**Wooden caterpillar robot kit on wheels**

**Who and why**
- A science-toy brand sells it to schools and gift shops. It wants a motor toy that children build and then watch crawl.
- It takes 20,000 kits a year and reopens the price every year.

**What it does**
- Rolls forward by itself while its back arches and straightens.
- Runs at 0.2 to 0.3 m/s on tables and hard floors indoors.
- The back folds by at least 30°, at least twice a second.
- Switched off, it keeps the shape it stopped in.

**Power**
- 3 V from household cells, 0.75 W when running.
- 5 hours of running on one set.

**Size, mass, strength**
- Footprint at most 200 x 85 mm at full stretch.
- At most 160 g with cells.
- Stands a 30 N push from a hand on its back, at any moment of its stride.

**Building it**
- For ages 10 and up, with an adult at hand.
- One small cross-head screwdriver; no wet glue, no soldering.
- Anything pushed together goes on by hand, with 100 N at most.

**Standards**
- EN 71-1 and EN 62115. The cells sit behind a cover that needs a tool.

**Cost**
- 5 euros ex works, packed, without cells.

**Our shop**
- We cut, mould, print and pack. Regular suppliers do machining, castings, sheet metal, springs, wire parts, rubber goods, textiles, electronics and fasteners.

# The design

**Rolling and arching at once**

The toy needs two motions from 0.75 W. At 3 V that is 0.25 A, the running current of one small 130-size motor. I take one with 6,400 rpm and 0.76 mN m.

| Layout | At the brief's limits | Result |
|---|---|---|
| Three frames, two hinges | One more leg adds about 58 mm to a 176 mm body | Over 200 mm |
| Two frames, ratchet wheels, creeping like an inchworm | 30 mm a fold x 2.7 folds/s = 0.08 m/s | Too slow |
| Two frames, a motor for each motion | 2 x 0.25 A x 3 V = 1.5 W | Twice the power, and a second motor to pay for |
| Two frames, one motor for both | One crankshaft drives wheels and links | Chosen |

The rear frame, 39.2 mm outside, nests in the front one, 40 mm inside. A 2 mm rod through all four side plates is the hinge.

**Pace and reduction**

On 30 mm wheels, 0.2 to 0.3 m/s means 127 to 191 rpm, or a reduction of 34 to 50. A spur train would need two stages, and the body's weight could turn it backwards. A single-start worm on a 40-tooth gear does it in one stage: 160 rpm, 0.25 m/s and 2.7 arches a second. Its lead angle is 5.7°, so it holds the pose if acetal on nylon has a friction above 0.1 x cos 20° = 0.094.

The price is efficiency, about 40%. The crank gets 0.76 x 40 x 0.4 = 12 mN m, and 46 at stall. If the whole 1.2 N weight rose the hinge's 16 mm in half a turn, the peak would be 1.2 x 16 / 2 = 9.6 mN m. With inertia I estimate 7 mN m root mean square and 13 at the peak, still to be tested. The motor slows briefly there.

Rubber bands carry the drive 40.2 mm to the front axle at 1:1. They need no tensioner, as they lie stretched by a fifth. The same pulley serves on crankshaft and axle, so one mould makes all four. Against a wall the front tyres slip at about 0.6 N x 15 mm = 9 mN m, far below stall.

**Crank, links and a hand on the back**

The crank throw is 5 mm and the link 37.3 mm. Their sum, 42.3 mm, is less than the 49.6 mm of the other two sides, so the crank turns right round. The hinge swings 36.7°.

A 30 N hand does most harm on the hinge, near full stretch. It puts about 850 N mm on the joint, and the links pull 12.2 mm from it: 70 N. Two links, one a side, take 35 N each.

- **Rear pivot.** The link runs 9.2 mm outside the rear plate on a spacer with a 7.5 mm foot. The screw through it sees 35 x 9.2 / 3.75 = 86 N; I estimate that it holds 115 N. A single link would double the load and pull it out.
- **Crankshaft.** About a fifth of a turn from full stretch, each link pulls 29 N one way and the worm holds the gear with 29 N the other way. Beside the gear that makes (29 N x 7.6 mm + 14.5 N x 19.5 mm) / 0.79 mm³ = 640 MPa. Soft C45 would bend, so the wire is cold drawn, and even that is near its limit.
- **Gear.** One tooth may have to take those 29 N alone. Plain nylon wouldn't stand that when moist, so the gear has 30% glass fibre. That leaves the crankshaft near its limit and the flats in its two pulleys beyond theirs, as the check below shows.

**A worm mesh that a child can't misadjust**

The centre distance is 12.5 mm and nobody will set it. Two plywood bulkheads grip the motor's round bosses with 0.05 mm interference. A flat on the rear boss takes the torque. The bulkheads' 10 mm tabs fit 10 mm slots without play along the slot, and each screw spreads its slit tab against both ends. The crankshaft's holes are 2.2 mm, against 2.3 mm for the other shafts.

**Push fits instead of fasteners**

Wheels and pulleys go onto D-shaped shaft ends, with 1.9 mm bores on 2 mm wire. The flat carries torque; grip alone keeps them on. To limit the push, a wheel grips over 3.4 mm and a pulley over 2 mm, and the rest of the bore only guides them. Shoulders on the flats stop the pulleys 0.3 mm from the plates, and the axle's ends stop the wheels.

**Cells and leads**

Two AAA cells give about 0.9 Ah, or 3.6 h. Two C cells weigh about 135 g, which breaks the mass limit. Two AA cells weigh 46 g and give about 2 Ah / 0.25 A = 8 h.

The bought box has a switch and a screwed cover. Laid across between the plates, its 68.5 mm would make the rear about 99 mm wide over the wheels. It lies lengthwise on a deck between the rear plates.

Two leads, 1.3 mm thick and 150 mm long, arch over the hinge with slack for its swing. They pass through slit eyes in the tail bulkhead, which keep pulls off the motor's tags.

**Pieces, materials, processes**

| Pieces | Material | Process | What it asks of the shape |
|---|---|---|---|
| Front and rear plates, bulkheads, deck, links | Plywood 2.5 mm | Laser | Flat outlines; slits instead of drilled edges for screws |
| Worm, spacer | Acetal | Injection moulding | Worm mould split along the axis; draft on the spacer |
| Gear, pulley | PA6, in the gear with 30% glass fibre | Injection moulding | Straight teeth; two slides for the belt groove |
| Wheel, collar | PP | Injection moulding | Wheel open at the back, drafted 1° |
| Tyre | Natural rubber | Pressed on a mandrel | Thin enough to stretch off |
| Crankshaft, axles, hinge rod | C45 wire, nickel-plated | Cold heading, flats pressed | Small steps only |

A router would leave round corners in the narrow slots; the laser cuts them square and needs no tool for a new outline. At 80,000 wheels and 80,000 pulleys a year, moulds pay.

Bought: motor, battery box, cells, belts, screws, washers and foam tape.

**Building and service**

We press the worm onto the motor and the gear onto its shaft, and solder the leads. The child then:

1. pushes the bulkheads onto the motor and sets this unit and the crankshaft into one front plate;
2. closes the frame with the other plate and four screws;
3. adds pulleys, front axle, belts and wheels;
4. builds the rear frame, with axle, box and cells;
5. nests the frames, then fits hinge rod, collars, spacers and links.

A belt is changed by undoing one crank screw. Cells change behind one cover screw.

**Check against the brief**

The guards and the stronger fit of the crankshaft pulleys asked for below aren't in the model that follows yet, and they hold up its release.

| Target | Verdict |
|---|---|
| 0.2 to 0.3 m/s | To be tested: 0.25 m/s at 3 V and the motor's rated load, but a light load or fresh cells make it faster, and tired cells slower |
| 30° fold, twice a second | Fold met: 36.7°. Pace met at 3 V, with 2.7 a second; to be tested on tired cells |
| Keeps its shape when off | To be tested: dry acetal on nylon can slip at a friction of about 0.1, hardly above the 0.094 needed |
| 3 V, 0.75 W | To be tested: 3 V x 0.25 A = 0.75 W at the motor's rated load, but the toy's own load is an estimate |
| 5 h a set | To be tested; about 8 h estimated |
| 200 x 85 mm | Met: 176 x 74 mm at full stretch. The side guards have room, as the pivot screws end 33 mm from the middle and the limit is 42.5 mm |
| 160 g | Met by estimate: 121 g. Some 15 g more would still pass |
| 30 N on the back | Not shown, and the crankshaft pulleys must change first. On the worst-case sum, one gear tooth loaded at its tip sees about 65 MPa, more than plain nylon stands when moist; with 30% glass fibre it stands about 100 MPa. This grade can break at about 3.5% stretch when dry. A 2.1 mm bore on the 2.2 mm seat would stretch by 0.1 / 2.1 = 4.8%, so the bore is 2.15 mm, for 0.05 / 2.15 = 2.3%. Its grip on the shaft and its wear on the dry worm have to be tested. The crankshaft, at 640 MPa, is near its limit, so the push itself is still to be tested too. In that test each crankshaft pulley has to pass 29 N x 5 mm = 145 N mm through its flat, which is tight over only 2 mm. Even if grip takes 79 N mm, the other 66 press half the flat, 0.87 x 2 mm, with 66 / 0.58 / 1.74 = 65 MPa, too much for plain moist nylon. It needs a larger flat, or a stronger nylon with a looser bore |
| Screwdriver only, no wet glue or soldering | Met; the box sits on foam tape. Whether children of ten manage the build has still to be tried |
| Pushes up to 100 N | To be tested: if a pulley gripped along all 3.4 mm of its bore, about 85 N would be usual, but I estimate 135 N for the tightest. It grips over 2 mm, for about 135 x 2 / 3.4 = 79 N; that push, and whether the pulley stays on, have to be tested, as do the pushes on wheels, collars, spacers and motor bosses |
| EN 71-1, EN 62115 | Missed as long as fingers can reach the links and the worm; to be tested once the guards are on. The cover needs a screwdriver |
| 20,000 a year | Not shown: 9 plywood pieces a kit make 180,000 a year, and their laser time has to be worked out |
| 5 euros | Not costed; that must be done, guards included, before release. One motor, one worm stage, one pulley mould and plain holes as bearings serve it |

The worm runs open and the links can nip a finger, which I don't accept in a toy. A screwed-on guard over each side's crank and link, and one over the worm, must keep fingers out; they add width, mass and cost, and the side guard comes off first for a new belt. Their shape and fixing have still to be worked out. A side guard sits on one frame while the link's far end swings 36.7° with the other, and it has to close the gap from above and below as well. The worm's guard has to close every open side of the mesh with the gear.

Weak spots still open: the worm runs dry, and only grip keeps the wheels on. Wear and the pull that frees a wheel must be tested before release. The front belts run 2.3 mm above the floor, so carpet is out.

design.py (build123d, millimetres) builds the pieces and their assembly, and ends with product, the parts list, where each made piece names the folder of its shop programs. Its other words: bodies: what moves as one, the first standing still; joins: how the copies of a body hold; joints: a tree, each at 0 in the pose drawn; holds_by: the pair that keeps a setting, or hand, or load; flexible: thin and springy; stops: copies that meet at the end of a range; loops: pins that close a linkage; couples: gears, screws, belts and cables; rolls: how it runs on the floor; cables: drawn only; order: each copy with the way it comes from, and how far; show: about six seconds of the product at work; along: threaded on before the wire is fixed; yearly: how many are made in a year; spec: the ratings, loads, sizes and flows of such a product; drives: what moves each axis; tolerances: datums, sizes and fits that matter, by piece. Part 1 of 2:

FILE: design.py
"""Plywood caterpillar robot: one motor drives the front wheels and arches the body through a crank and links."""
from math import acos, asin, atan2, cos, degrees, dist, hypot, pi, radians, sin, tan

from build123d import *


# ---- Plywood, screws and shafts
PLY = 2.5
TAB, TAB_SINK, SLOT_PLAY = 10, 0.3, 0.25  # tabs end below the plate's face, so that the screws clamp the plate
SCREW_D, FRAME_SCREW_L, CRANK_SCREW_L, COVER_SCREW_L = 2, 10, 7, 6
SCREW_HEAD_D, SCREW_HEAD_H, SCREW_POINT, SCREW_PITCH = 3.8, 1.7, 1.6, 0.9
PILOT, SLIT_L = 1.5, 12  # slit in each tab, in which its screw cuts a thread
SHAFT_D, SHAFT_HOLE, CRANKSHAFT_HOLE = 2, 2.3, 2.2
HUB_GRIP = 0.04  # worm and collars; a knurl's crests add to it
FLAT_GRIP, FLAT_DEPTH = 0.1, 0.5  # wheels and pulleys go by hand onto D-shaped shaft ends, and this grip alone keeps them on
HUB_BORE, FLAT_BORE = SHAFT_D - HUB_GRIP, SHAFT_D - FLAT_GRIP
FLAT_BORE_LIMITS = [-0.02, 0.045]
HINGE_ROD_L = 65
END_PLAY, LEAD_IN, BLEND, DRAFT = 0.3, 0.3, 0.4, 1

# ---- Front frame: x along the motor, y up, from the crankshaft
FRONT_TILT = 17.5
FRONT_INSIDE = 40
FRONT_AXLE = (39.5, -7.5)
HINGE = (-25.2, 13.8)
WORM_CENTRES = 12.5  # held without setting: the motor is tight in the bulkheads, and their tabs are tight along their slots
BULKHEAD_H, NOSE_BULKHEAD, MOTOR_PLAY = 16, 14, 0.2
WOOD_GRIP = 0.05  # by which the motor's bosses and the spacers' spigots are larger than their holes
EAR_W, EAR_H, EAR_R, RELIEF_HOLE, RELIEF_THROAT = 13, 14, 2, 1.8, 1.1  # strain relief on the tail bulkhead
NECK_TOP, NECK_FOOT, CHIN, NAPE_FOOT = (0.5, 17.5), (6.5, -9), (51.5, 15), (28.5, 26.5)  # where the lobes meet
FEELER_ROOTS = [(54, 58), (47.5, 57.5), (32, 46.5), (30.5, 43.5)]
SHOULDER_LOBE = [NECK_TOP, (-5.5, 22.5), (-13, 24.5), (-22, 22), (-28, 15), (-29.5, 7), (-26, -3.5), (-19, -11), (-10, -15), (-1, -14.5), NECK_FOOT]
BELLY = [NECK_FOOT, (12, -11.5), (19, -13.5), (32, -15), (42.5, -12), (47.5, -4), (49.5, 5), CHIN]  # behind the wheel
CHEEK = [CHIN, (62.5, 19.5), (71, 26.5), (74.5, 36.5), (73, 45), (68, 52.5), (61, 57), FEELER_ROOTS[0]]
FRONT_FEELER = [FEELER_ROOTS[0], (47.5, 66), (39, 70.5)], [(38, 66.5), (43.5, 62.5), FEELER_ROOTS[1]]
BROW = [FEELER_ROOTS[1], (39, 53), FEELER_ROOTS[2]]
REAR_FEELER = [FEELER_ROOTS[2], (27, 49.5), (21, 50.5)], [(21, 46.5), (26, 45.5), FEELER_ROOTS[3]]
NAPE = [FEELER_ROOTS[3], (28, 35), NAPE_FOOT]
NECK_LOBE = [NAPE_FOOT, (19.5, 28.5), (9.5, 26), NECK_TOP]
KNOBS, KNOB_R = [(35.6, 69.2), (18, 49)], 4.4

# ---- Rear frame: x along the deck, y up, from the hinge
REAR_INSIDE = 34.2  # takes the widest box, 33.9
REAR_AXLE = (-68.2, -14.6)
DECK_LEVEL, DECK_TABS = 1, (-20.8, -51.8)
DECK_FRONT, DECK_L = -6, 59
WAIST_TOP, WAIST_FOOT, TAIL_TOP, TAIL_FOOT = (-27, 13), (-26.5, -12.5), (-58.5, 11), (-50.5, -17.5)  # where the lobes meet
HINGE_LOBE = [WAIST_FOOT, (-15, -14), (-3.5, -10.5), (3.5, -3), (4.5, 5), (2.5, 12.5), (-3.5, 18), (-11.5, 20.5), (-20.5, 18.5), WAIST_TOP]
BACK_LOBE = [WAIST_TOP, (-33.5, 18.5), (-41.5, 21), (-51, 18.5), TAIL_TOP]
TAIL_LOBE = [TAIL_TOP, (-70, 8), (-76.5, -5), (-74, -15.5), (-67.5, -20.5), (-58, -21), TAIL_FOOT]  # behind the wheel
UNDER_LOBE = [TAIL_FOOT, (-41, -20), (-32.5, -17.5), WAIST_FOOT]

# ---- Crank and links
CRANK_X, CRANK_R = 25, 5
LINK_L, LINK_W, LINK_EYE_D, LINK_PLAY = 37.3, 10.5, 14.5, 0.25
SPACER_D = 7.5
JOURNAL_D, JOURNAL_HOLE, SPIGOT_D, SPACER_BORE = 5, 5.3, 5, 2.7
PIVOT_SCREW_D, PIVOT_SCREW_L, PIVOT_PILOT, PIVOT_SLIT_L = 2.5, 25, 1.7, 14.5
PIN_HEAD_D, PIN_D, PIN_HOLE = 4.2, 2.4, 2.6  # the link turns on the crank screw's shoulder
CRANK_BOSS_OUT = 0.5  # keeps the link off the hub as it sweeps past
DIMPLE = 0.5  # the idle boss is blind and takes no screw
WASHER_BORE, WASHER_D, WASHER_T = 3.2, 9, 0.8  # ISO 7093 M3

# ---- Worm stage
MODULE, TEETH, PRESSURE_ANGLE = 0.5, 40, 20
BACKLASH = 0.15  # half off the gear's teeth, half off the worm's; the thread's slant across straight teeth takes up 0.07
GEAR_W, GEAR_HUB_D, GEAR_HUB_L = 3, 5, 5
GEAR_SEAT_D, GEAR_BORE, GEAR_STOP_D, GEAR_STOP_L = 2.2, 2.15, 3.6, 1  # the gear slides freely up to its knurled seat and collar
WORM_D, WORM_L = 6, 10
WORM_FLOOR, VENT_D = 1, 1  # worm and wheels go on until the shaft's end meets the vented floor of the bore
WORM_LEAD = pi * MODULE

# ---- Pulleys and belts
PULLEY_D, PULLEY_W, PULLEY_HUB_L, PULLEY_HUB_D = 25, 3.6, 4, 4.6
GROOVE_D, GROOVE_FLOOR, GROOVE_MOUTH = 22.6, 1.5, 2
PULLEY_INSIDE, WEB, RIB_T, RIB_W = 20, 0.8, 1, 3
BELT = 1.4

# ---- Wheels
WHEEL_D, WHEEL_W, RIM_D = 30, 9, 24.4
FRONT_TRACK = 73.6  # over the wheels
WHEEL_ANGLE = 90
SPOKES, SPOKE_W, FACE_T, FACE_SINK, CENTRE_R = 5, 1.2, 2.2, 0.9, 4.4
WINDOW_TIP, WINDOW_TIP_W, WINDOW_FLARE, WINDOW_CORNER, WINDOW_R, NUB_D = 4.8, 1.8, 20, 0.6, 10.9, 1.4
WHEEL_HUB_D, AXLE_SINK = 4.6, 1
WHEEL_LAND, PULLEY_LAND, MOUTH_D = 3.4, 2, 2.05  # the bores of wheels and pulleys grip only near their outer ends, so that a hand can push them home
TYRE_WALL, TYRE_STRETCH = 1.3, 0.8  # a hollow tyre, moulded smaller than its rim
LUGS, LUG_H, LUG_W = 10, 0.6, 1  # on the rim, between the tyre's beads
TYRE_SHOULDER, TREADS, TREAD_W, TREAD_L, TREAD_DEPTH = 1.8, 56, 0.7, 4, 0.3

# ---- Collars
COLLAR_D, COLLAR_L = 5.5, 3

# ---- 130-size motor: z along its shaft from the front face, y toward the tags
MOTOR_D, MOTOR_FLATS, MOTOR_L, MOTOR_CAP_L = 20.1, 15.1, 25, 5
MOTOR_SHAFT, MOTOR_OVERALL = 16, 44  # the long shaft, which runs on inside the worm and past the mesh
NOSE_D, NOSE_L, TAIL_D, TAIL_L, TAIL_FLAT = 6.15, 1.7, 10, 2.3, 3.55
CRIMP_W, CRIMP_L, CRIMP_DEPTH, LANCE_D, LANCE_AT = 2, 6.7, 0.4, 1.3, 6  # marks in the sides that hold the cap and the magnets
TERMINAL_W, TERMINAL_H, TAG_X, TAG = 8.5, 1.4, 3.2, (0.3, 3, 2.4)
CAN_WALL, CAP_WALL, MOTOR_BEARING, MAGNET_BORE, MAGNET_END = 0.6, 1.2, 2.04, 13.4, 16
POLES, ARMATURE_D, ARMATURE_START, ARMATURE_L, POLE_GAP, COMMUTATOR_D = 3, 12.6, 4, 11, (5, 1.6), 3.6

# ---- Two-AA box: x from its front wall, z from its underside
BOX_L, BOX_W, BOX_H, COVER_H, BOX_R, BOX_EDGE, BOX_WALL = 68.5, 33.4, 18.6, 7, 3.5, 0.6, 1
BOX_FRONT = 0.2
LATCH_W, LATCH_H, LATCH_GAP, LATCH_SINK, LATCH_NIB = 7, 4.3, 0.4, 0.2, (0.8, 2.6, 1.6)
BARB, BARB_H, CATCH = 0.3, 0.8, (1, 11, 1.5)  # the latch snaps under a bar behind the front wall
SWITCH_X, DISH_D, DISH_DEPTH, KNOB_D, KNOB_OUT, SWITCH_THROW = -10.4, 4.8, 0.4, 2, 1.2, 2  # the knob stands through the cover
COVER_SCREW_Z, COVER_HOLE, POST = 2.9, 2.5, (6, 4, 3.8)  # the cover's screw goes through its tongue in the rear wall
GRIPS, GRIP_X, GRIP_PITCH, GRIP_W, GRIP_DEPTH = 5, -59.5, 1.4, 8, 0.3
LEAD_D, LEAD_Y, LEAD_Z, LEAD_EXIT_D, LEAD_BEND = 1.3, 9.5, 4.7, 3.8, 4.5
TAPE = (40, 20, 1)
CELL_D, CELL_L, CELL_PIP_D, CELL_PIP_L, CELL_Y, CELL_PLAY = 14.3, 50.3, 5.1, 1.2, 7.9, 0.15  # IEC LR6
PARTITION, SADDLE_PITCH, SADDLE_H = -12.4, 30, 6.3
CONTACT_T, CONTACT_Z, CONTACT_H, CONTACT_W = 0.4, 3, 8.6, 10
SPRING_WIRE, SPRING_D, SPRING_TIP_D, SPRING_TURNS = 0.6, 6.4, 4.4, 3.5  # 8 long when free
SWITCH_W, SWITCH_L, SWITCH_LID, SLIDER, SWITCH_WIRE_Z = 4, 8.6, 0.6, (3.1, 3.5, 1.5), 10

# ---- Worked out: places across the robot and along the motor
FRONT_OUT, REAR_OUT = FRONT_INSIDE / 2 + PLY, REAR_INSIDE / 2 + PLY
PULLEY_Y = FRONT_OUT + END_PLAY + PULLEY_HUB_L / 2
LINK_Y = PULLEY_Y + PULLEY_HUB_L / 2 + CRANK_BOSS_OUT + LINK_PLAY
PIN_HEAD_Y = LINK_Y + PLY + LINK_PLAY
SPACER_L, JOURNAL_L, SPIGOT_L = LINK_Y - LINK_PLAY - REAR_OUT, PLY + 2 * LINK_PLAY, PLY - TAB_SINK
PULLEY_STOP, REAR_FLAT = FRONT_OUT + END_PLAY, REAR_OUT + END_PLAY + COLLAR_L / 2  # where the flats on the shafts begin
REAR_TRACK = 2 * (REAR_OUT + END_PLAY + COLLAR_L + WHEEL_W)
CRANKSHAFT_L = 2 * PULLEY_Y + PULLEY_HUB_L - 2 * LEAD_IN
FRONT_AXLE_L, REAR_AXLE_L = (track - 2 * (FACE_SINK + AXLE_SINK) for track in (FRONT_TRACK, REAR_TRACK))
GEAR_STOP = GEAR_W / 2 - GEAR_HUB_L
MOTOR_FACE = NOSE_BULKHEAD + PLY / 2
WORM_TIP = MOTOR_FACE - MOTOR_SHAFT - WORM_FLOOR
WORM_ANGLE = 180 - 360 * (WORM_TIP + WORM_L) / WORM_LEAD  # its groove meets the gear's top tooth
TAIL_BULKHEAD = MOTOR_FACE + MOTOR_L + MOTOR_PLAY + PLY / 2
DECK_MIDDLE = DECK_FRONT - DECK_L / 2
TAG_EYE = MOTOR_FLATS / 2 + TERMINAL_H + TAG[1] - TAG[2] / 2  # above the motor's axis

# ---- Worked out: inside the box
SEAM, SWITCH_TOP = BOX_H - COVER_H, BOX_H - BOX_WALL - CELL_PLAY
SLIDER_TOP, BARB_TOP = SWITCH_TOP - SWITCH_LID, SEAM - LATCH_H + BARB_H
BAY = (BOX_WALL - BOX_L + CONTACT_T, PARTITION - CONTACT_T)
BAY_MIDDLE, SPRING_L = sum(BAY) / 2, BAY[1] - BAY[0] - CELL_L
RED_EXIT, BLACK_EXIT = ((LEAD_Y + side * LEAD_D / 2, LEAD_Z + side * LEAD_D / 2) for side in (-1, 1))


def polar(r, angle, origin=(0, 0)):
    return origin[0] + r * cos(radians(angle)), origin[1] + r * sin(radians(angle))


def bearing(a, b):
    return degrees(atan2(b[1] - a[1], b[0] - a[0]))


def turned(point, angle, origin=(0, 0)):
    return polar(hypot(*point), bearing((0, 0), point) + angle, origin)


# ---- Worked out: the pose (x, z), with all four wheels on the floor
CRANK_AT = (CRANK_X, WHEEL_D / 2 - turned(FRONT_AXLE, -FRONT_TILT)[1])
FRONT_AXLE_AT, HINGE_AT = turned(FRONT_AXLE, -FRONT_TILT, CRANK_AT), turned(HINGE, -FRONT_TILT, CRANK_AT)
REAR_TILT = degrees(asin((HINGE_AT[1] - WHEEL_D / 2) / hypot(*REAR_AXLE)) - atan2(-REAR_AXLE[1], -REAR_AXLE[0]))
REAR_AXLE_AT, PIVOT_AT = turned(REAR_AXLE, REAR_TILT, HINGE_AT), turned((DECK_TABS[0], DECK_LEVEL), REAR_TILT, HINGE_AT)


def corner(a, b, opposite):
    """The angle between the sides a and b of a triangle."""
    return degrees(acos((a * a + b * b - opposite * opposite) / (2 * a * b)))


SPAN = dist(CRANK_AT, PIVOT_AT)
CRANK_ANGLE = bearing(CRANK_AT, PIVOT_AT) - corner(CRANK_R, SPAN, LINK_L)
PIN_AT = polar(CRANK_R, CRANK_ANGLE, CRANK_AT)
STRETCHED, POSED, FOLDED = (corner(hypot(*HINGE), dist(HINGE_AT, PIVOT_AT), s) for s in (LINK_L + CRANK_R, SPAN, LINK_L - CRANK_R))

ON_FLOOR = (Align.CENTER, Align.CENTER, Align.MIN)
HANGING = (Align.CENTER, Align.CENTER, Align.MAX)
BESIDE = (Align.MIN, Align.CENTER, Align.MIN)


# ================================================================ plywood
def make_front_plate():
    with BuildPart() as plate:
        with BuildSketch():
            with BuildLine():
                for lobe in (SHOULDER_LOBE, BELLY, CHEEK, NECK_LOBE):
                    Spline(*lobe)
                for arc in (*FRONT_FEELER, BROW, *REAR_FEELER, NAPE):
                    ThreePointArc(*arc)
                for up, down in (FRONT_FEELER, REAR_FEELER):
                    Line(up[-1], down[0])
            make_face()
            with Locations(*KNOBS):
                Circle(KNOB_R)
            Circle(CRANKSHAFT_HOLE / 2, mode=Mode.SUBTRACT)
            with Locations(FRONT_AXLE, HINGE):
                Circle(SHAFT_HOLE / 2, mode=Mode.SUBTRACT)
            with Locations((NOSE_BULKHEAD, WORM_CENTRES), (TAIL_BULKHEAD, WORM_CENTRES)):
                Rectangle(PLY + SLOT_PLAY, TAB, mode=Mode.SUBTRACT)  # the screw wedges the slit tab against both ends
        extrude(amount=PLY, dir=(0, 0, 1))
    return plate.part


def make_rear_plate():
    with BuildPart() as plate:
        with BuildSketch():
            with BuildLine():
                for lobe in (HINGE_LOBE, BACK_LOBE, TAIL_LOBE, UNDER_LOBE):
                    Spline(*lobe)
            make_face()
            with Locations((0, 0), REAR_AXLE):
                Circle(SHAFT_HOLE / 2, mode=Mode.SUBTRACT)
            with Locations(*[(x, DECK_LEVEL) for x in DECK_TABS]):
                Rectangle(TAB + SLOT_PLAY, PLY + SLOT_PLAY, mode=Mode.SUBTRACT)
            with Locations((DECK_TABS[0], DECK_LEVEL)):  # seat of the spacer's spigot
                Circle((SPIGOT_D - WOOD_GRIP) / 2, mode=Mode.SUBTRACT)
        extrude(amount=PLY, dir=(0, 0, 1))
    return plate.part


def tabbed_board(length, width, tabs):
    """A cross board with a slit tab at each side for every x in tabs."""
    with BuildSketch() as board:
        Rectangle(length, width)
        with Locations(*[(x, 0) for x in tabs]):
            Rectangle(TAB, width + 2 * (PLY - TAB_SINK))
        chamfer([v for v in board.vertices() if abs(v.Y) > width / 2 + PLY / 2], LEAD_IN)
        with Locations(*[(x, side * (width / 2 + PLY)) for x in tabs for side in (-1, 1)]):
            SlotOverall(2 * SLIT_L, PILOT, rotation=90, mode=Mode.SUBTRACT)
    return board.sketch


def make_deck():
    board = tabbed_board(DECK_L, REAR_INSIDE, [x - DECK_MIDDLE for x in DECK_TABS])
    with BuildPart() as deck:
        extrude(board, amount=PLY)
        with BuildSketch(), Locations((DECK_TABS[0] - DECK_MIDDLE, 0)), GridLocations(0, 2 * REAR_OUT, 1, 2):
            Rectangle(SPIGOT_D + SLOT_PLAY, 2 * PLY)  # the front tabs fork round the spigots
            SlotOverall(2 * PIVOT_SLIT_L, PIVOT_PILOT, rotation=90)
        extrude(amount=PLY, mode=Mode.SUBTRACT)
    return deck.part


def make_nose_bulkhead():
    board = tabbed_board(BULKHEAD_H, FRONT_INSIDE, [0])
    with BuildPart() as bulkhead:
        extrude(board, amount=PLY)
        Hole((NOSE_D - WOOD_GRIP) / 2)  # front boss of a 130 motor; the worm passes through
    return bulkhead.part


def make_tail_bulkhead():
    board = tabbed_board(BULKHEAD_H, FRONT_INSIDE, [0])
    with BuildPart() as bulkhead:
        extrude(board, amount=PLY)
        with BuildSketch(), Locations((-EAR_H / 2, 0)):  # each lead doubles back over the ear and through its eye to the tag
            RectangleRounded(EAR_H, EAR_W, EAR_R)
        extrude(amount=PLY)
        with BuildSketch(), Locations((-TAG_EYE, 0)):  # the soldered leads are pushed into the eyes from the sides
            with GridLocations(0, 2 * TAG_X, 1, 2):
                Circle(RELIEF_HOLE / 2)
            with GridLocations(0, EAR_W, 1, 2):
                Rectangle(RELIEF_THROAT, EAR_W - 2 * TAG_X)
        extrude(amount=PLY, mode=Mode.SUBTRACT)
        with BuildSketch():  # rear boss of a 130 motor, whose flat takes the torque
            Circle((TAIL_D - WOOD_GRIP) / 2)
            with Locations((TAIL_FLAT - WOOD_GRIP / 2, 0)):
                Rectangle(TAIL_D, TAIL_D, align=(Align.MIN, Align.CENTER), mode=Mode.SUBTRACT)
        extrude(amount=PLY, mode=Mode.SUBTRACT)
    return bulkhead.part


def make_link():
    with BuildPart() as link:
        with BuildSketch():
            SlotCenterPoint((LINK_L / 2, 0), (0, 0), LINK_W)
            Circle(LINK_EYE_D / 2)
            Circle(JOURNAL_HOLE / 2, mode=Mode.SUBTRACT)
            with Locations((LINK_L, 0)):
                Circle(PIN_HOLE / 2, mode=Mode.SUBTRACT)
        extrude(amount=PLY)
    return link.part


# ================================================================ mouldings
def hub_bore(z0, z1, floor=0, flat=False, d=HUB_BORE):
    """A press bore with a lead-in at each mouth, or with a vented floor at z1; the flat lies toward +x."""
    r = d / 2
    end = [(r, z1 - floor - LEAD_IN), (r - LEAD_IN, z1 - floor), (VENT_D / 2, z1 - floor), (VENT_D / 2, z1)] if floor else [(r, z1 - LEAD_IN), (r + LEAD_IN, z1)]
    with BuildPart() as bore:
        with BuildSketch(Plane.XZ):
            Polygon((0, z0), (r + LEAD_IN, z0), (r, z0 + LEAD_IN), *end, (0, z1), align=None)
        revolve(axis=Axis.Z)
        if flat:
            with Locations((r - FLAT_DEPTH, 0, z0)):
                Box(SHAFT_D, 2 * SHAFT_D, z1 - z0 - floor, align=BESIDE, mode=Mode.SUBTRACT)
    return bore.part


def make_gear():
    """Packed ready pressed onto the crankshaft."""
    pitch_r, step = MODULE * TEETH / 2, 360 / TEETH
    base_r = pitch_r * cos(radians(PRESSURE_ANGLE))
    root_r, foot_r, tip_r = pitch_r - 1.25 * MODULE, pitch_r - MODULE, pitch_r + MODULE

    def involute(r):
        return tan(acos(base_r / r)) - acos(base_r / r)

    def flank(r, angle, side):
        return polar(r, angle + side * degrees((WORM_LEAD - BACKLASH) / 4 / pitch_r + involute(pitch_r) - involute(r)))

    bore = hub_bore(GEAR_STOP, GEAR_W / 2, d=GEAR_BORE)
    with BuildPart() as gear:
        with BuildSketch():
            with BuildLine():
                for a in (k * step for k in range(TEETH)):
                    ThreePointArc(*[flank(r, a, -1) for r in (foot_r, pitch_r, tip_r)])
                    Line(flank(tip_r, a, -1), flank(tip_r, a, 1))
                    ThreePointArc(*[flank(r, a, 1) for r in (tip_r, pitch_r, foot_r)])
                    ThreePointArc(flank(foot_r, a, 1), polar(root_r, a + step / 2), flank(foot_r, a + step, -1))
            make_face()
        extrude(amount=GEAR_W / 2, both=True)
        with Locations((0, 0, GEAR_W / 2)):
            Cylinder(GEAR_HUB_D / 2, GEAR_HUB_L, align=HANGING)
        fillet(gear.faces().filter_by(Plane.XY).sort_by(Axis.Z)[1].inner_wires()[0].edges(), BLEND)
        add(bore, mode=Mode.SUBTRACT)
    return gear.part


def worm_groove():
    """One turn of the right-hand groove, which starts on +x at z = 0."""
    pitch_r = WORM_D / 2 - MODULE
    root_r, over_r = pitch_r - 1.25 * MODULE, WORM_D / 2 + 0.1
    half = lambda r: (WORM_LEAD + BACKLASH) / 4 + (r - pitch_r) * tan(radians(PRESSURE_ANGLE))
    with BuildPart() as groove:
        with BuildLine() as path:
            Helix(WORM_LEAD, WORM_LEAD, pitch_r)
        with BuildSketch(Plane.XZ):
            Polygon((root_r, -half(root_r)), (over_r, -half(over_r)), (over_r, half(over_r)), (root_r, half(root_r)), align=None)
        sweep(path=path.line, is_frenet=True)
    return groove.part


def make_worm():
    """The motor's shaft enters at z = 0; packed ready pressed onto the motor."""
    groove, bore = worm_groove(), hub_bore(0, WORM_L, WORM_FLOOR)
    with BuildPart() as worm:
        Cylinder(WORM_D / 2, WORM_L, align=ON_FLOOR, rotation=(0, 0, 45))
        for k in range(-1, int(WORM_L / WORM_LEAD) + 2):
            with Locations((0, 0, k * WORM_LEAD)):
                add(groove, mode=Mode.SUBTRACT)
        add(bore, mode=Mode.SUBTRACT)
    return worm.part


def make_pulley():
    """Belt pulley and crank disc in one; the boss that stands proud takes the crank screw, and the bore's flat faces it."""
    bore, r, w, inside = hub_bore(-PULLEY_HUB_L / 2, PULLEY_HUB_L / 2, flat=True, d=FLAT_BORE), PULLEY_D / 2, PULLEY_W / 2, PULLEY_INSIDE / 2
    lean, bosses = w * tan(radians(3 * DRAFT)), [(CRANK_R, 0), (-CRANK_R, 0)]
    mouth = bore_mouth(-PULLEY_HUB_L / 2, PULLEY_HUB_L / 2 - LEAD_IN - PULLEY_LAND)
    with BuildPart() as pulley:
        with BuildSketch(Plane.XZ):
            with BuildLine():
                Polyline((0, WEB / 2), (0, 0), (GROOVE_D / 2, 0), (GROOVE_D / 2, GROOVE_FLOOR / 2), (r, GROOVE_MOUTH / 2), (r, w), (inside + lean, w))
                FilletPolyline((inside + lean, w), (inside, WEB / 2), (0, WEB / 2), radius=BLEND)
            make_face()
            mirror(about=Plane.XZ)
        revolve(axis=Axis.Z)
        with BuildSketch(), PolarLocations(0, 2, angular_range=180):
            Rectangle(PULLEY_INSIDE + RIB_T, RIB_T)
        extrude(amount=RIB_W / 2, both=True)
        with Locations((0, 0), *bosses):
            Cylinder(PULLEY_HUB_D / 2, PULLEY_HUB_L)
        with Locations((CRANK_R, 0, PULLEY_HUB_L / 2)):
            Cylinder(PULLEY_HUB_D / 2, CRANK_BOSS_OUT, align=ON_FLOOR)
        with Locations((CRANK_R, 0)):
            Hole(PILOT / 2)
        with Locations((-CRANK_R, 0, PULLEY_HUB_L / 2)):
            Hole(PILOT / 2, DIMPLE)
        with Locations((-CRANK_R, 0)):
            Cylinder(PILOT / 2, PULLEY_HUB_L / 2, align=HANGING, mode=Mode.SUBTRACT)
        add(bore, mode=Mode.SUBTRACT)
        add(mouth, mode=Mode.SUBTRACT)
    return pulley.part


def wheel_window(grow, radius):
    """The opening inside each of the five spoke pairs, grown all round."""
    tip, half = WINDOW_TIP - grow, WINDOW_TIP_W / 2 + grow * tan(radians(45 - WINDOW_FLARE / 2))
    wide = half + (RIM_D / 2 - tip) * tan(radians(WINDOW_FLARE))
    with BuildSketch() as one:
        Polygon((tip, -half), (RIM_D / 2, -wide), (RIM_D / 2, wide), (tip, half), align=None)
        fillet(one.vertices().group_by(Axis.X)[0], WINDOW_CORNER + grow)
        Circle(radius, mode=Mode.INTERSECT)
    with BuildSketch() as five:
        with PolarLocations(0, SPOKES):
            add(one.sketch)
    return five.sketch


def wheel_rim():
    """The rim's outside, drafted both ways from its middle, with the lugs that keep the tyre on."""
    r, middle, half = RIM_D / 2, -WHEEL_W / 2, WHEEL_W / 2 - TYRE_WALL
    lean = WHEEL_W / 2 * tan(radians(DRAFT))
    with BuildPart() as lug:
        with BuildSketch():
            Rectangle(2 * LUG_H, LUG_W)
        extrude(amount=half, taper=DRAFT)
        chamfer(lug.edges().group_by(Axis.Z)[-1].sort_by(Axis.X)[-1], LEAD_IN)
        mirror(about=Plane.XY)
    with BuildPart() as rim:
        with BuildSketch(Plane.XZ):
            Polygon((0, 0), (0, -WHEEL_W), (r - lean, -WHEEL_W), (r, middle), (r - lean, 0), align=None)
        revolve(axis=Axis.Z)
        with Locations((0, 0, middle)), PolarLocations(r, LUGS):
            add(lug.part)
    return rim.part


def bore_mouth(z0, land):
    """The part of a D-shaped bore that only guides the shaft, from z0 on, with a ramp up to the land that grips."""
    wall = [(MOUTH_D / 2, z0), (MOUTH_D / 2, land - LEAD_IN), (FLAT_BORE / 2, land)]
    with BuildPart() as mouth:
        with BuildSketch(Plane.XZ):
            Polygon((0, land), (0, z0), *wall, align=None)
        revolve(axis=Axis.Z)
        with BuildSketch(Plane.XZ):
            Polygon((SHAFT_D, land), (SHAFT_D, z0), *[(r - FLAT_DEPTH, z) for r, z in wall], align=None)
        extrude(amount=SHAFT_D, both=True, mode=Mode.SUBTRACT)
    return mouth.part


def make_wheel():
    """Five U-shaped spoke pairs round a sunk centre; the outer face lies at z = 0, the open back below it."""
    lean = (WHEEL_W - FACE_T) * tan(radians(DRAFT))
    rim, bore = wheel_rim(), hub_bore(-WHEEL_W, -FACE_SINK, AXLE_SINK, flat=True, d=FLAT_BORE)
    windows, spokes = wheel_window(0, WINDOW_R), wheel_window(SPOKE_W, RIM_D / 2)
    mouth = bore_mouth(-WHEEL_W, -FACE_SINK - AXLE_SINK - WHEEL_LAND)
    with BuildPart() as wheel:
        add(rim)
        with BuildSketch(Plane.XZ) as hollow:
            Polygon((WHEEL_HUB_D / 2 - lean, -WHEEL_W), (WINDOW_R + lean, -WHEEL_W), (WINDOW_R, -FACE_T), (WHEEL_HUB_D / 2, -FACE_T), align=None)
            fillet(hollow.vertices().group_by(Axis.Y)[-1].sort_by(Axis.X)[0], BLEND)
        revolve(axis=Axis.Z, mode=Mode.SUBTRACT)
        with BuildSketch():  # sunk centre
            Circle(WINDOW_R)
            add(spokes, mode=Mode.SUBTRACT)
        extrude(amount=-FACE_SINK, mode=Mode.SUBTRACT)
        with BuildSketch():  # openings between the pairs and inside each
            Circle(WINDOW_R)
            Circle(CENTRE_R, mode=Mode.SUBTRACT)
            add(spokes, mode=Mode.SUBTRACT)
            add(windows)
            with PolarLocations(WINDOW_R, SPOKES):
                Circle(NUB_D / 2, mode=Mode.SUBTRACT)
        extrude(amount=-FACE_T, mode=Mode.SUBTRACT)
        add(bore, mode=Mode.SUBTRACT)
        add(mouth, mode=Mode.SUBTRACT)
    return wheel.part


def tyre_blank(radius):
    with BuildPart() as blank:
        Cylinder(radius, WHEEL_W, align=HANGING)
        fillet(blank.edges().filter_by(GeomType.CIRCLE), TYRE_SHOULDER)
    return blank.part


def make_tyre():
    """Two staggered rows of tread grooves, which run out over the shoulders."""
    crown, carcass = tyre_blank(WHEEL_D / 2), tyre_blank(WHEEL_D / 2 - TREAD_DEPTH)
    with BuildPart() as tyre:
        add(crown)
        for z, stagger, end in ((0, 0, HANGING), (-WHEEL_W, 180 / TREADS, ON_FLOOR)):
            with Locations((0, 0, z)), PolarLocations(WHEEL_D / 2, TREADS, stagger):
                Box(2 * (TYRE_SHOULDER - TREAD_DEPTH), TREAD_W, TREAD_L, align=end, mode=Mode.SUBTRACT)
        add(carcass)
        Hole((RIM_D - TYRE_STRETCH) / 2)
        with BuildSketch(Plane.XZ) as hollow, Locations((0, -WHEEL_W / 2)):
            Rectangle(WHEEL_D / 2 - TYRE_WALL, WHEEL_W - 2 * TYRE_WALL, align=(Align.MIN, Align.CENTER))
            fillet(hollow.vertices().group_by(Axis.X)[-1], TYRE_SHOULDER - TYRE_WALL)
        revolve(axis=Axis.Z, mode=Mode.SUBTRACT)
    return tyre.part


def make_collar():
    bore = hub_bore(0, COLLAR_L)
    with BuildPart() as collar:
        Cylinder(COLLAR_D / 2, COLLAR_L, align=ON_FLOOR)
        fillet(collar.edges().filter_by(GeomType.CIRCLE), BLEND)
        add(bore, mode=Mode.SUBTRACT)
    return collar.part


def make_spacer():
    """Stands on the rear plate, whose hole takes the link's pull through the spigot; the link rocks on its journal."""
    top, lean = SPACER_L + JOURNAL_L, SPACER_L * tan(radians(DRAFT))
    with BuildPart() as spacer:
        with BuildSketch(Plane.XZ):
            Polygon((SPACER_BORE / 2 + lean, -SPIGOT_L), (SPIGOT_D / 2 - LEAD_IN, -SPIGOT_L), (SPIGOT_D / 2, LEAD_IN - SPIGOT_L), (SPIGOT_D / 2, 0),
                    (SPACER_D / 2, 0), (SPACER_D / 2 - lean, SPACER_L), (JOURNAL_D / 2, SPACER_L),
                    (JOURNAL_D / 2, top - LEAD_IN), (JOURNAL_D / 2 - LEAD_IN, top), (SPACER_BORE / 2, top), align=None)
        revolve(axis=Axis.Z)
    return spacer.part


# ================================================================ shafts
def shaft(length, flats_from=None):
    """Pointed wire; the flats at its two ends lie in one plane, toward +x."""
    with BuildPart() as rod:
        Cylinder(SHAFT_D / 2, length)
        chamfer(rod.edges().filter_by(GeomType.CIRCLE), LEAD_IN)
        if flats_from:
            with Locations(*[(SHAFT_D / 2 - FLAT_DEPTH, 0, z) for z in (flats_from, -length / 2)]):
                Box(SHAFT_D, SHAFT_D, length / 2 - flats_from, align=BESIDE, mode=Mode.SUBTRACT)
    return rod.part


def gear_seat():
    """The crankshaft's middle as (radius, z): the collar, the knurled seat and its lead-in."""
    r, seat, stop, back = SHAFT_D / 2, GEAR_SEAT_D / 2, GEAR_STOP_D / 2, GEAR_STOP - GEAR_STOP_L
    return [(r, back), (stop, back), (stop, GEAR_STOP), (seat, GEAR_STOP), (seat, GEAR_W / 2), (r, GEAR_W / 2 + LEAD_IN)]


def make_crankshaft():
    """The flats put the two cranks in phase, and their shoulders stop the pulleys clear of the plates."""
    rod = shaft(CRANKSHAFT_L, PULLEY_STOP)
    with BuildPart() as crankshaft:
        with BuildSketch(Plane.XZ):
            Polygon(*gear_seat(), align=None)
        revolve(axis=Axis.Z)
        add(rod)
    return crankshaft.part


def make_front_axle():
    return shaft(FRONT_AXLE_L, PULLEY_STOP)  # each flat carries a pulley and a wheel


def make_rear_axle():
    return shaft(REAR_AXLE_L, REAR_FLAT)  # each wheel pushes its collar into place


def make_hinge_rod():
    return shaft(HINGE_ROD_L)  # knurled under the collars


# ================================================================ bought parts
def pan_head_screw(d, head_d, head_h, shank):
    """shank: the half section from the axis at the tip to the underside of the head."""
    with BuildPart() as screw:
        with BuildSketch(Plane.XZ) as half:
            Polygon((0, head_h), *shank, (head_d / 2, 0), (head_d / 2, head_h), align=None)
            fillet(half.vertices().group_by(Axis.Y)[-1].sort_by(Axis.X)[-1], head_h / 2)
        revolve(axis=Axis.Z)
        with BuildSketch(Plane.XY.offset(head_h)), PolarLocations(0, 2, angular_range=180):  # cross recess
            Rectangle(1.2 * d, d / 4)
        extrude(amount=-d / 2, mode=Mode.SUBTRACT)
    return screw.part


def tapping_screw(d, length):
    size = d / SCREW_D
    return pan_head_screw(d, size * SCREW_HEAD_D, size * SCREW_HEAD_H, [(0, -length), (d / 10, -length), (d / 2, size * SCREW_POINT - length), (d / 2, 0)])


def make_frame_screw():
    return tapping_screw(SCREW_D, FRAME_SCREW_L)


def make_pivot_screw():
    return tapping_screw(PIVOT_SCREW_D, PIVOT_SCREW_L)


def make_cover_screw():
    return tapping_screw(SCREW_D, COVER_SCREW_L)


def make_crank_screw():
    """Tightened on its shoulder, so that the link stays free; flat-ended, so that it has two diameters of thread in the boss."""
    thread = [(0, -CRANK_SCREW_L), (PILOT / 2, -CRANK_SCREW_L), (SCREW_D / 2, LEAD_IN - CRANK_SCREW_L), (SCREW_D / 2, -JOURNAL_L)]
    return pan_head_screw(SCREW_D, PIN_HEAD_D, SCREW_HEAD_H, [*thread, (PIN_D / 2, -JOURNAL_L), (PIN_D / 2, 0)])


def make_washer():
    with BuildPart() as washer:
        Cylinder(WASHER_D / 2, WASHER_T, align=ON_FLOOR)
        Hole(WASHER_BORE / 2)
    return washer.part


def make_belt():
    """A rubber band as it lies in the two grooves, stretched by a fifth."""
    centres = hypot(*FRONT_AXLE)
    with BuildPart() as belt:
        with BuildSketch():
            SlotCenterPoint((centres / 2, 0), (0, 0), GROOVE_D + 2 * BELT)
            SlotCenterPoint((centres / 2, 0), (0, 0), GROOVE_D, mode=Mode.SUBTRACT)
        extrude(amount=BELT / 2, both=True)
    return belt.part


def motor_section(inset=0.0):
    with BuildSketch() as section:
        Circle(MOTOR_D / 2 - inset)
        Rectangle(MOTOR_D, MOTOR_FLATS - 2 * inset, mode=Mode.INTERSECT)
    return section.sketch


def motor_marks():
    """In each side, the groove where the can is crimped over the cap, and the lance that stops a magnet."""
    with BuildPart() as marks:
        with BuildSketch(Plane.YZ.offset(MOTOR_D / 2)):
            with Locations((0, -MOTOR_L)):
                SlotOverall(2 * CRIMP_L, CRIMP_W, rotation=90)
            with Locations((0, -LANCE_AT)):
                Circle(LANCE_D / 2)
        extrude(amount=CRIMP_DEPTH, both=True)
        mirror(about=Plane.YZ)
    return marks.part


def make_motor_can():
    """The steel can with its magnets and front bearing."""
    can_l, outside, inside, marks = MOTOR_L - MOTOR_CAP_L, motor_section(), motor_section(CAN_WALL), motor_marks()
    with BuildPart() as can:
        extrude(outside, amount=-can_l)
        fillet(can.edges().group_by(Axis.Z)[-1], CAN_WALL)
        Cylinder(NOSE_D / 2, NOSE_L, align=ON_FLOOR)
        chamfer(can.edges().group_by(Axis.Z)[-1], LEAD_IN)
        add(marks, mode=Mode.SUBTRACT)
        with Locations((0, 0, -CAN_WALL)):
            Cylinder(MAGNET_BORE / 2, can_l, align=HANGING, mode=Mode.SUBTRACT)
        with BuildSketch(Plane.XY.offset(-MAGNET_END)):
            add(inside)
        extrude(amount=-can_l, mode=Mode.SUBTRACT)
        Hole(MOTOR_BEARING / 2)
    return can.part


def make_motor_cap():
    outside, inside, marks = motor_section(), motor_section(CAP_WALL), motor_marks()
    with BuildPart() as cap:
        with BuildSketch(Plane.XY.offset(-MOTOR_L)):
            add(outside)
            with Locations((0, MOTOR_FLATS / 2)):
                RectangleRounded(TERMINAL_W, 2 * TERMINAL_H, TERMINAL_H / 2)
        extrude(amount=MOTOR_CAP_L)
        with BuildSketch(Plane.XY.offset(CAP_WALL - MOTOR_L)):
            add(inside)
        extrude(amount=MOTOR_CAP_L, mode=Mode.SUBTRACT)
        with BuildSketch(Plane.XY.offset(-MOTOR_L)):
            Circle(TAIL_D / 2)
            with Locations((0, -TAIL_FLAT)):
                Rectangle(TAIL_D, TAIL_D, align=(Align.CENTER, Align.MAX), mode=Mode.SUBTRACT)
        extrude(amount=-TAIL_L)
        chamfer(cap.edges().group_by(Axis.Z)[0], LEAD_IN)
        add(marks, mode=Mode.SUBTRACT)
        Hole(MOTOR_BEARING / 2)
    return cap.part


def make_motor_tag():
    with BuildPart() as tag:
        Box(*TAG, align=(Align.CENTER, Align.MIN, Align.CENTER))
        with Locations(Plane.YZ), Locations((TAG[1] - TAG[2] / 2, 0)):
            Hole(TAG[2] / 5)
    return tag.part


def make_motor_rotor():
    with BuildPart() as rotor:
        with Locations((0, 0, MOTOR_SHAFT)):
            Cylinder(SHAFT_D / 2, MOTOR_OVERALL, align=HANGING)
        chamfer(rotor.edges().filter_by(GeomType.CIRCLE), LEAD_IN)
        with BuildSketch(Plane.XY.offset(-ARMATURE_START)):
            Circle(ARMATURE_D / 2)
            with PolarLocations(ARMATURE_D / 2, POLES):
                Rectangle(*POLE_GAP, mode=Mode.SUBTRACT)
        extrude(amount=-ARMATURE_L)
        with Locations((0, 0, -CAN_WALL - MOTOR_PLAY / 2)):  # thrust sleeve and commutator
            Cylinder(COMMUTATOR_D / 2, MOTOR_L - CAN_WALL - CAP_WALL - MOTOR_PLAY, align=HANGING)
    return rotor.part


def box_shell(z0, z1):
    """The hollow battery box between two heights."""
    with BuildPart() as shell:
        with BuildSketch(Plane.YZ), Locations((0, BOX_H / 2)):
            RectangleRounded(BOX_W, BOX_H, BOX_R)
        extrude(amount=-BOX_L)
        fillet(shell.edges().group_by(Axis.X)[0] + shell.edges().group_by(Axis.X)[-1], BOX_EDGE)
        with BuildSketch(Plane.YZ.offset(-BOX_WALL)), Locations((0, BOX_H / 2)):
            RectangleRounded(BOX_W - 2 * BOX_WALL, BOX_H - 2 * BOX_WALL, BOX_R - BOX_WALL)
        extrude(amount=2 * BOX_WALL - BOX_L, mode=Mode.SUBTRACT)
        with Locations((0, 0, z0)):
            Box(3 * BOX_L, 2 * BOX_W, z1 - z0, align=ON_FLOOR, mode=Mode.INTERSECT)
    return shell.part


def make_battery_box():
    shell, inside_w, partition_x = box_shell(0, SEAM), BOX_W - 2 * BOX_WALL, PARTITION + BOX_WALL / 2
    with BuildPart() as box:
        add(shell)
        with Locations((partition_x, 0, BOX_WALL)):
            Box(BOX_WALL, inside_w, SEAM - BOX_WALL, align=ON_FLOOR)
        with Locations((BAY_MIDDLE, 0, BOX_WALL)):  # divider and two saddles under the cells
            Box(CELL_L, BOX_WALL, BOX_H / 2 - BOX_WALL, align=ON_FLOOR)
            with GridLocations(SADDLE_PITCH, 0, 2, 1):
                Box(BOX_WALL, inside_w, SADDLE_H, align=ON_FLOOR)
        with BuildSketch(Plane.YZ.offset(BAY[0])), Locations((CELL_Y, BOX_H / 2), (-CELL_Y, BOX_H / 2)):
            Circle(CELL_D / 2 + CELL_PLAY)
        extrude(amount=BAY[1] - BAY[0], mode=Mode.SUBTRACT)
        with Locations((BOX_WALL - BOX_L, 0, BOX_WALL)):  # post for the cover's screw
            Box(*POST, align=BESIDE)
        with Locations((-BOX_L, 0, 0)):  # notch for the cover's tongue
            Box(BOX_WALL, LATCH_W + 2 * LATCH_GAP, SEAM, align=BESIDE, mode=Mode.SUBTRACT)
        with BuildSketch(Plane.YZ.offset(BOX_WALL - BOX_L)), Locations((0, COVER_SCREW_Z)):
            Circle(PILOT / 2)
        extrude(amount=POST[0], mode=Mode.SUBTRACT)
        with BuildSketch(Plane.YZ):  # notch for the cover's latch, and the leads' exit
            with Locations((0, SEAM)):
                RectangleRounded(LATCH_W + 2 * LATCH_GAP, 2 * (LATCH_H + LATCH_GAP), BOX_WALL + LATCH_GAP)
            with Locations((LEAD_Y, LEAD_Z)):
                Circle(LEAD_EXIT_D / 2)
        extrude(amount=-BOX_WALL, mode=Mode.SUBTRACT)
        with Locations((-BOX_WALL - CATCH[0], 0, BARB_TOP)):
            Box(*CATCH, align=BESIDE)
        with Locations((SWITCH_X, 0, SWITCH_TOP)):  # slide switch on its pedestal, with the track of its slider
            Box(SWITCH_W, SWITCH_L, SWITCH_TOP - BOX_WALL, align=HANGING)
            Box(KNOB_D + CELL_PLAY, KNOB_D + SWITCH_THROW + CELL_PLAY, SWITCH_LID, align=HANGING, mode=Mode.SUBTRACT)
        with Locations((SWITCH_X, 0, SLIDER_TOP)):
            Box(SLIDER[0] + CELL_PLAY, SLIDER[1] + SWITCH_THROW, SLIDER[2] + CELL_PLAY, align=HANGING, mode=Mode.SUBTRACT)
        with BuildSketch(Plane.YZ.offset(PARTITION)), Locations(RED_EXIT, (-CELL_Y, SWITCH_WIRE_Z)):  # ways to the contacts
            Circle(LEAD_EXIT_D / 4)
        extrude(amount=BOX_WALL, mode=Mode.SUBTRACT)
    return box.part


def make_box_cover():
    shell = box_shell(SEAM, BOX_H)
    with BuildPart() as cover:
        add(shell)
        with BuildSketch(Plane.YZ.offset(-LATCH_SINK)), Locations((0, SEAM)):
            RectangleRounded(LATCH_W, 2 * LATCH_H, BOX_WALL)
        extrude(amount=LATCH_SINK - BOX_WALL)
        with Locations((-LATCH_SINK, 0, SEAM)):
            Box(*LATCH_NIB, align=HANGING)
        with BuildSketch(Plane.XZ), Locations((-BOX_WALL, BARB_TOP)):
            Polygon((0, 0), (-BARB, 0), (0, -BARB_H), align=None)
        extrude(amount=LATCH_W / 2 - BOX_WALL, both=True)
        with BuildSketch(Plane.YZ.offset(-BOX_L)):  # tongue for the screw
            with Locations((0, LATCH_GAP)):
                Rectangle(LATCH_W, SEAM - LATCH_GAP, align=(Align.CENTER, Align.MIN))
            with Locations((0, COVER_SCREW_Z)):
                Circle(COVER_HOLE / 2, mode=Mode.SUBTRACT)
        extrude(amount=BOX_WALL)
        with Locations((SWITCH_X, 0, BOX_H)):  # dish and slot for the knob
            Hole(DISH_D / 2, DISH_DEPTH)
        with BuildSketch(Plane.XY.offset(BOX_H)), Locations((SWITCH_X, 0)):
            SlotCenterToCenter(SWITCH_THROW, KNOB_D + 2 * CELL_PLAY, rotation=90)
        extrude(amount=-BOX_WALL, mode=Mode.SUBTRACT)
        with Locations((BAY_MIDDLE, 0, BOX_H - BOX_WALL)), GridLocations(SADDLE_PITCH, 0, 2, 1):  # ribs that keep the cells down
            Box(BOX_WALL, BOX_W - 2 * BOX_R, BOX_H / 2 - BOX_WALL - CELL_D / 2 - CELL_PLAY, align=HANGING)
        for k in range(GRIPS):  # thumb grip
            with Locations((GRIP_X + k * GRIP_PITCH, 0, BOX_H)):
                Box(GRIP_PITCH / 2, GRIP_W * (1 - k / GRIPS), GRIP_DEPTH, align=HANGING, mode=Mode.SUBTRACT)
    return cover.part


def make_switch_slider():
    with BuildPart() as slider:
        Box(*SLIDER, align=HANGING)
        Cylinder(KNOB_D / 2, BOX_H + KNOB_OUT - SLIDER_TOP, align=ON_FLOOR)
        fillet(slider.edges().group_by(Axis.Z)[-1], BLEND)
    return slider.part


def make_end_contact(width=CONTACT_W):
    with BuildPart() as contact:
        Box(CONTACT_H, width, CONTACT_T, align=BESIDE)
    return contact.part


def make_bridge_contact():
    return make_end_contact(2 * CELL_Y + CONTACT_W)


def make_cell_spring():
    """A conical coil, squeezed to the room behind the cell."""
    steps = round(SPRING_TURNS * 8)
    points = [(*polar(SPRING_D / 2 - f * (SPRING_D - SPRING_TIP_D) / 2, 360 * SPRING_TURNS * f), SPRING_WIRE / 2 + f * (SPRING_L - SPRING_WIRE))
              for f in (k / steps for k in range(steps + 1))]
    with BuildPart() as spring:
        with BuildLine():
            coil = Spline(*points)
        with BuildSketch(Plane(coil @ 0, z_dir=coil % 0)):
            Circle(SPRING_WIRE / 2)
        sweep()
    return spring.part


def make_cell():
    with BuildPart() as cell:
        Cylinder(CELL_D / 2, CELL_L - CELL_PIP_L, align=ON_FLOOR)
        chamfer(cell.edges().filter_by(GeomType.CIRCLE), BLEND)
        Cylinder(CELL_PIP_D / 2, CELL_L, align=ON_FLOOR)
    return cell.part


def make_foam_tape():
    with BuildPart() as tape:
        Box(*TAPE, align=ON_FLOOR)
    return tape.part


# ================================================================ places
def across(at, y, turn=0.0):
    """On the cross axis through at (x, z), with z pointing away from the robot's middle and x turned up by turn."""
    return Pos(at[0], y, at[1]) * Rot(0, -turn, 0) * Rot(-90 if y > 0 else 90, 0, 0)


SIDES = (-1, 1)  # right, left
FRONT = Pos(CRANK_AT[0], 0, CRANK_AT[1]) * Rot(0, FRONT_TILT, 0)
REAR = Pos(HINGE_AT[0], 0, HINGE_AT[1]) * Rot(0, -REAR_TILT, 0)
MOTOR = FRONT * Plane((MOTOR_FACE, 0, WORM_CENTRES), x_dir=(0, -1, 0), z_dir=(-1, 0, 0)).location
BOX = REAR * Pos(BOX_FRONT, 0, DECK_LEVEL + PLY / 2 + TAPE[2])
FORWARD, BACKWARD, UPRIGHT = Rot(0, 90, 0), Rot(0, -90, 0), Rot(90, 0, 0)
TAG_AT = [(side * TAG_X, MOTOR_FLATS / 2 + TERMINAL_H, MOTOR_CAP_L / 2 - MOTOR_L) for side in SIDES]


def point(place, x, y, z):
    return list((place * Pos(x, y, z)).position)


def way(place, x, y, z):
    return list(((place * Pos(x, y, z)).position - place.position).normalized())


def axis_at(at):
    return {"at": [at[0], 0, at[1]], "axis": [0, 1, 0]}

if __name__ == "__main__":
    front_plate, rear_plate, link, pulley, belt = make_front_plate(), make_rear_plate(), make_link(), make_pulley(), make_belt()
    wheel, tyre, collar, spacer = make_wheel(), make_tyre(), make_collar(), make_spacer()
    screw, pivot_screw, crank_screw = make_frame_screw(), make_pivot_screw(), make_crank_screw()
    washer, tag = make_washer(), make_motor_tag()
    cell, cell_spring, end_contact = make_cell(), make_cell_spring(), make_end_contact()
    wheel_places = [across(at, s * track / 2, WHEEL_ANGLE) for at, track in ((FRONT_AXLE_AT, FRONT_TRACK), (REAR_AXLE_AT, REAR_TRACK)) for s in SIDES]
    assembly = Compound(children=[
        *[FRONT * Pos(0, y, 0) * UPRIGHT * front_plate for y in (PLY - FRONT_OUT, FRONT_OUT)],  # Front plate
        FRONT * Pos(NOSE_BULKHEAD - PLY / 2, 0, WORM_CENTRES) * FORWARD * make_nose_bulkhead(),  # Nose bulkhead-1
        FRONT * Pos(TAIL_BULKHEAD - PLY / 2, 0, WORM_CENTRES) * FORWARD * make_tail_bulkhead(),  # Tail bulkhead-1
        *[FRONT * across((x, WORM_CENTRES), s * FRONT_OUT) * screw for s in SIDES for x in (NOSE_BULKHEAD, TAIL_BULKHEAD)],  # Frame screw
        MOTOR * make_motor_can(),  # Motor can-1
        MOTOR * make_motor_cap(),  # Motor cap-1
        *[MOTOR * Pos(at) * tag for at in TAG_AT],  # Motor tag
        MOTOR * make_motor_rotor(),  # Motor rotor-1
        FRONT * Pos(WORM_TIP + WORM_L, 0, WORM_CENTRES) * BACKWARD * Rot(0, 0, WORM_ANGLE) * make_worm(),  # Worm-1
        across(CRANK_AT, 0, CRANK_ANGLE) * make_crankshaft(),  # Crankshaft-1
        across(CRANK_AT, 0, 90 - FRONT_TILT) * make_gear(),  # Gear-1
        *[across(at, s * PULLEY_Y, turn) * pulley for at, turn in ((CRANK_AT, CRANK_ANGLE), (FRONT_AXLE_AT, WHEEL_ANGLE)) for s in SIDES],  # Pulley
        *[across(CRANK_AT, s * PULLEY_Y, bearing(CRANK_AT, FRONT_AXLE_AT)) * belt for s in SIDES],  # Belt
        across(FRONT_AXLE_AT, 0, WHEEL_ANGLE) * make_front_axle(),  # Front axle-1
        *[place * wheel for place in wheel_places],  # Wheel
        *[place * tyre for place in wheel_places],  # Tyre
        across(REAR_AXLE_AT, 0, WHEEL_ANGLE) * make_rear_axle(),  # Rear axle-1
        across(HINGE_AT, 0) * make_hinge_rod(),  # Hinge rod-1
        *[across(HINGE_AT, s * (FRONT_OUT + END_PLAY)) * collar for s in SIDES],  # Collar
        *[across(REAR_AXLE_AT, s * (REAR_OUT + END_PLAY)) * collar for s in SIDES],  # Collar
        *[REAR * Pos(0, y, 0) * UPRIGHT * rear_plate for y in (PLY - REAR_OUT, REAR_OUT)],  # Rear plate
        REAR * Pos(DECK_MIDDLE, 0, DECK_LEVEL - PLY / 2) * make_deck(),  # Deck-1
        *[REAR * across((DECK_TABS[1], DECK_LEVEL), s * REAR_OUT) * screw for s in SIDES],  # Frame screw
        *[across(PIVOT_AT, s * REAR_OUT) * spacer for s in SIDES],  # Spacer
        *[across(PIVOT_AT, s * LINK_Y, bearing(PIVOT_AT, PIN_AT)) * link for s in SIDES],  # Link
        *[across(PIVOT_AT, s * PIN_HEAD_Y) * washer for s in SIDES],  # Washer
        *[across(PIVOT_AT, s * (PIN_HEAD_Y + WASHER_T)) * pivot_screw for s in SIDES],  # Pivot screw
        *[across(PIN_AT, s * PIN_HEAD_Y) * crank_screw for s in SIDES],  # Crank screw
        REAR * Pos(DECK_MIDDLE, 0, DECK_LEVEL + PLY / 2) * make_foam_tape(),  # Foam tape-1
        BOX * make_battery_box(),  # Battery box-1
        BOX * make_box_cover(),  # Box cover-1
        BOX * Pos(-BOX_L, 0, COVER_SCREW_Z) * BACKWARD * make_cover_screw(),  # Cover screw-1
        BOX * Pos(SWITCH_X, -SWITCH_THROW / 2, SLIDER_TOP) * make_switch_slider(),  # Switch slider-1
        *[BOX * Pos(PARTITION, s * CELL_Y, CONTACT_Z) * BACKWARD * end_contact for s in SIDES],  # End contact
        BOX * Pos(BAY[0], 0, (BOX_H - CONTACT_H) / 2) * BACKWARD * make_bridge_contact(),  # Bridge contact-1
        BOX * Pos(BAY[1], -CELL_Y, BOX_H / 2) * BACKWARD * cell_spring,  # Cell spring-1
        BOX * Pos(BAY[0], CELL_Y, BOX_H / 2) * FORWARD * cell_spring,  # Cell spring-2
        BOX * Pos(BAY[1] - SPRING_L, -CELL_Y, BOX_H / 2) * BACKWARD * cell,  # Cell-1
        BOX * Pos(BAY[0] + SPRING_L, CELL_Y, BOX_H / 2) * FORWARD * cell,  # Cell-2
    ])

MOTOR_UNIT = "130 brushed DC motor 3 V 0.25 A, 6400 rpm, 0.76 mN m, 16 mm shaft with knurled end"  # the knurl, inside the worm
BOX_UNIT = "battery box 2 x AA 3 V with cover, slide switch on top and 150 mm leads"
WOOD = {"material": "plywood", "finish": "plywood"}
WIRE = {"material": "steel C45", "finish": "nickel"}  # cold drawn
SIDEWAYS = {1: [0, -1, 0], 2: [0, 1, 0]}
ALONG_MOTOR, BACK_ALONG_MOTOR, OFF_DECK = way(FRONT, 1, 0, 0), way(FRONT, -1, 0, 0), way(REAR, 0, 0, 1)
MOTOR_PARTS = ["Motor can-1", "Motor cap-1", "Motor tag-1", "Motor tag-2"]
BOX_PARTS = ["Battery box-1", "End contact-1", "End contact-2", "Bridge contact-1", "Cell spring-1", "Cell spring-2"]


def on_box(at, heading):
    return ["rear frame", point(BOX, *at), way(BOX, *heading)]


def on_front(at, heading):
    return ["front frame", point(FRONT, *at), way(FRONT, *heading)]


def to_tag(y):
    """A lead's way over the tail bulkhead's ear, back through its eye and onto the tag."""
    eye, tag_edge = WORM_CENTRES + TAG_EYE, MOTOR_FACE + MOTOR_L - (MOTOR_CAP_L - TAG[2]) / 2
    bend = [(polar(LEAD_BEND, a, (TAIL_BULKHEAD + PLY / 2, eye + LEAD_BEND)), polar(1, a - 90)) for a in (45, 0, -45, -90)]
    return [on_front((u, y, v), (du, 0, dv)) for (u, v), (du, dv) in [*bend, ((tag_edge, eye), (-1, 0))]]


def pair(name, first=1, travel=15):
    """The steps that put a right and a left copy on, each from its own side."""
    return [{"put": [f"{name}-{first + k}"], "from": SIDEWAYS[k + 1], "travel": travel} for k in (0, 1)]


def wheel_group(n):
    side = 2 - n % 2
    return [{"group": f"wheel {n}", "steps": [{"put": [f"Wheel-{n}"]}, {"put": [f"Tyre-{n}"], "from": SIDEWAYS[3 - side], "travel": 12}]},
            {"put": [f"@wheel {n}"], "from": SIDEWAYS[side], "travel": 15}]


def link_steps(n):
    """With that side up: the spacer is pushed into the plate, the link laid on it and screwed; the washer rides on its screw."""
    side = {"from": SIDEWAYS[n], "travel": 30}
    return [{"put": [f"Spacer-{n}"], **side}, {"put": [f"Link-{n}"], **side},
            {"group": f"pivot {n}", "steps": [{"put": [f"Washer-{n}"]}, {"put": [f"Pivot screw-{n}"], **side}]},
            {"put": [f"@pivot {n}"], **side}, {"put": [f"Crank screw-{n}"], **side}]


product = {
    "name": "Wooden caterpillar robot toy kit",
    "yearly": 20000,
    "pieces": {
        "Front plate": {"folder": "front_plate", **WOOD},
        "Rear plate": {"folder": "rear_plate", **WOOD},
        "Nose bulkhead": {"folder": "nose_bulkhead", **WOOD},
        "Tail bulkhead": {"folder": "tail_bulkhead", **WOOD},
        "Deck": {"folder": "deck", **WOOD},
        "Link": {"folder": "link", **WOOD},
        "Worm": {"folder": "worm", "material": "acetal (POM)", "finish": "white plastic"},
        "Gear": {"folder": "gear", "material": "PA6", "finish": "white plastic"},  # with 30% glass fibre
        "Pulley": {"folder": "pulley", "material": "PA6", "finish": "#f4ebe8 plastic"},
        "Wheel": {"folder": "wheel", "material": "PP", "finish": "#e4e6ea plastic", "inside": "black plastic"},
        "Tyre": {"folder": "tyre", "material": "rubber NR", "finish": "black rubber"},
        "Collar": {"folder": "collar", "material": "PP", "finish": "#ffa412 plastic"},
        "Spacer": {"folder": "spacer", "material": "acetal (POM)", "finish": "white plastic"},
        "Crankshaft": {"folder": "crankshaft", **WIRE},
        "Front axle": {"folder": "front_axle", **WIRE},
        "Rear axle": {"folder": "rear_axle", **WIRE},
        "Hinge rod": {"folder": "hinge_rod", **WIRE},
        "Frame screw": {"bought": "TAPPING 2x10"},
        "Crank screw": {"bought": "pan-head thread-forming shoulder screw for plastics 2 x 4, shoulder 2.4 x 3, flat end", "material": "bolt steel 23MnB4", "finish": "zinc steel",
                        "threads": [{"male": True, "d": SCREW_D, "pitch": -SCREW_PITCH, "from": [0, 0, -JOURNAL_L], "to": [0, 0, -CRANK_SCREW_L]}]},  # case-hardened steel
        "Cover screw": {"bought": "TAPPING 2x6", "finish": "blackened steel"},
        "Pivot screw": {"bought": "TAPPING 2.5x25"},
        "Washer": {"bought": "large washer ISO 7093 M3, 9 x 3.2 x 0.8", "material": "mild steel S235", "finish": "zinc steel"},
        "Belt": {"bought": "rubber band belt 40 dia x 1.4 x 1.4", "material": "rubber NR", "finish": "#f2bc28 rubber"},
        "Motor can": {"bought": MOTOR_UNIT, "material": "steel DC01", "finish": "zinc steel", "grams": 10.5},  # with its ferrite magnets
        "Motor cap": {"bought": MOTOR_UNIT, "material": "PA6", "finish": "white plastic", "grams": 1},
        "Motor tag": {"bought": MOTOR_UNIT, "material": "brass C260", "finish": "brass", "grams": 0.02},
        "Motor rotor": {"bought": MOTOR_UNIT, "material": "steel C45", "finish": "steel", "grams": 5.5},  # shaft, iron core and copper
        "Battery box": {"bought": BOX_UNIT, "material": "ABS", "finish": "#26262c plastic", "grams": 8},
        "Box cover": {"bought": BOX_UNIT, "material": "ABS", "finish": "#26262c plastic", "grams": 4},
        "Switch slider": {"bought": BOX_UNIT, "material": "ABS", "finish": "black plastic", "grams": 0.1},
        "End contact": {"bought": BOX_UNIT, "material": "steel DC01", "finish": "nickel", "grams": 0.3},
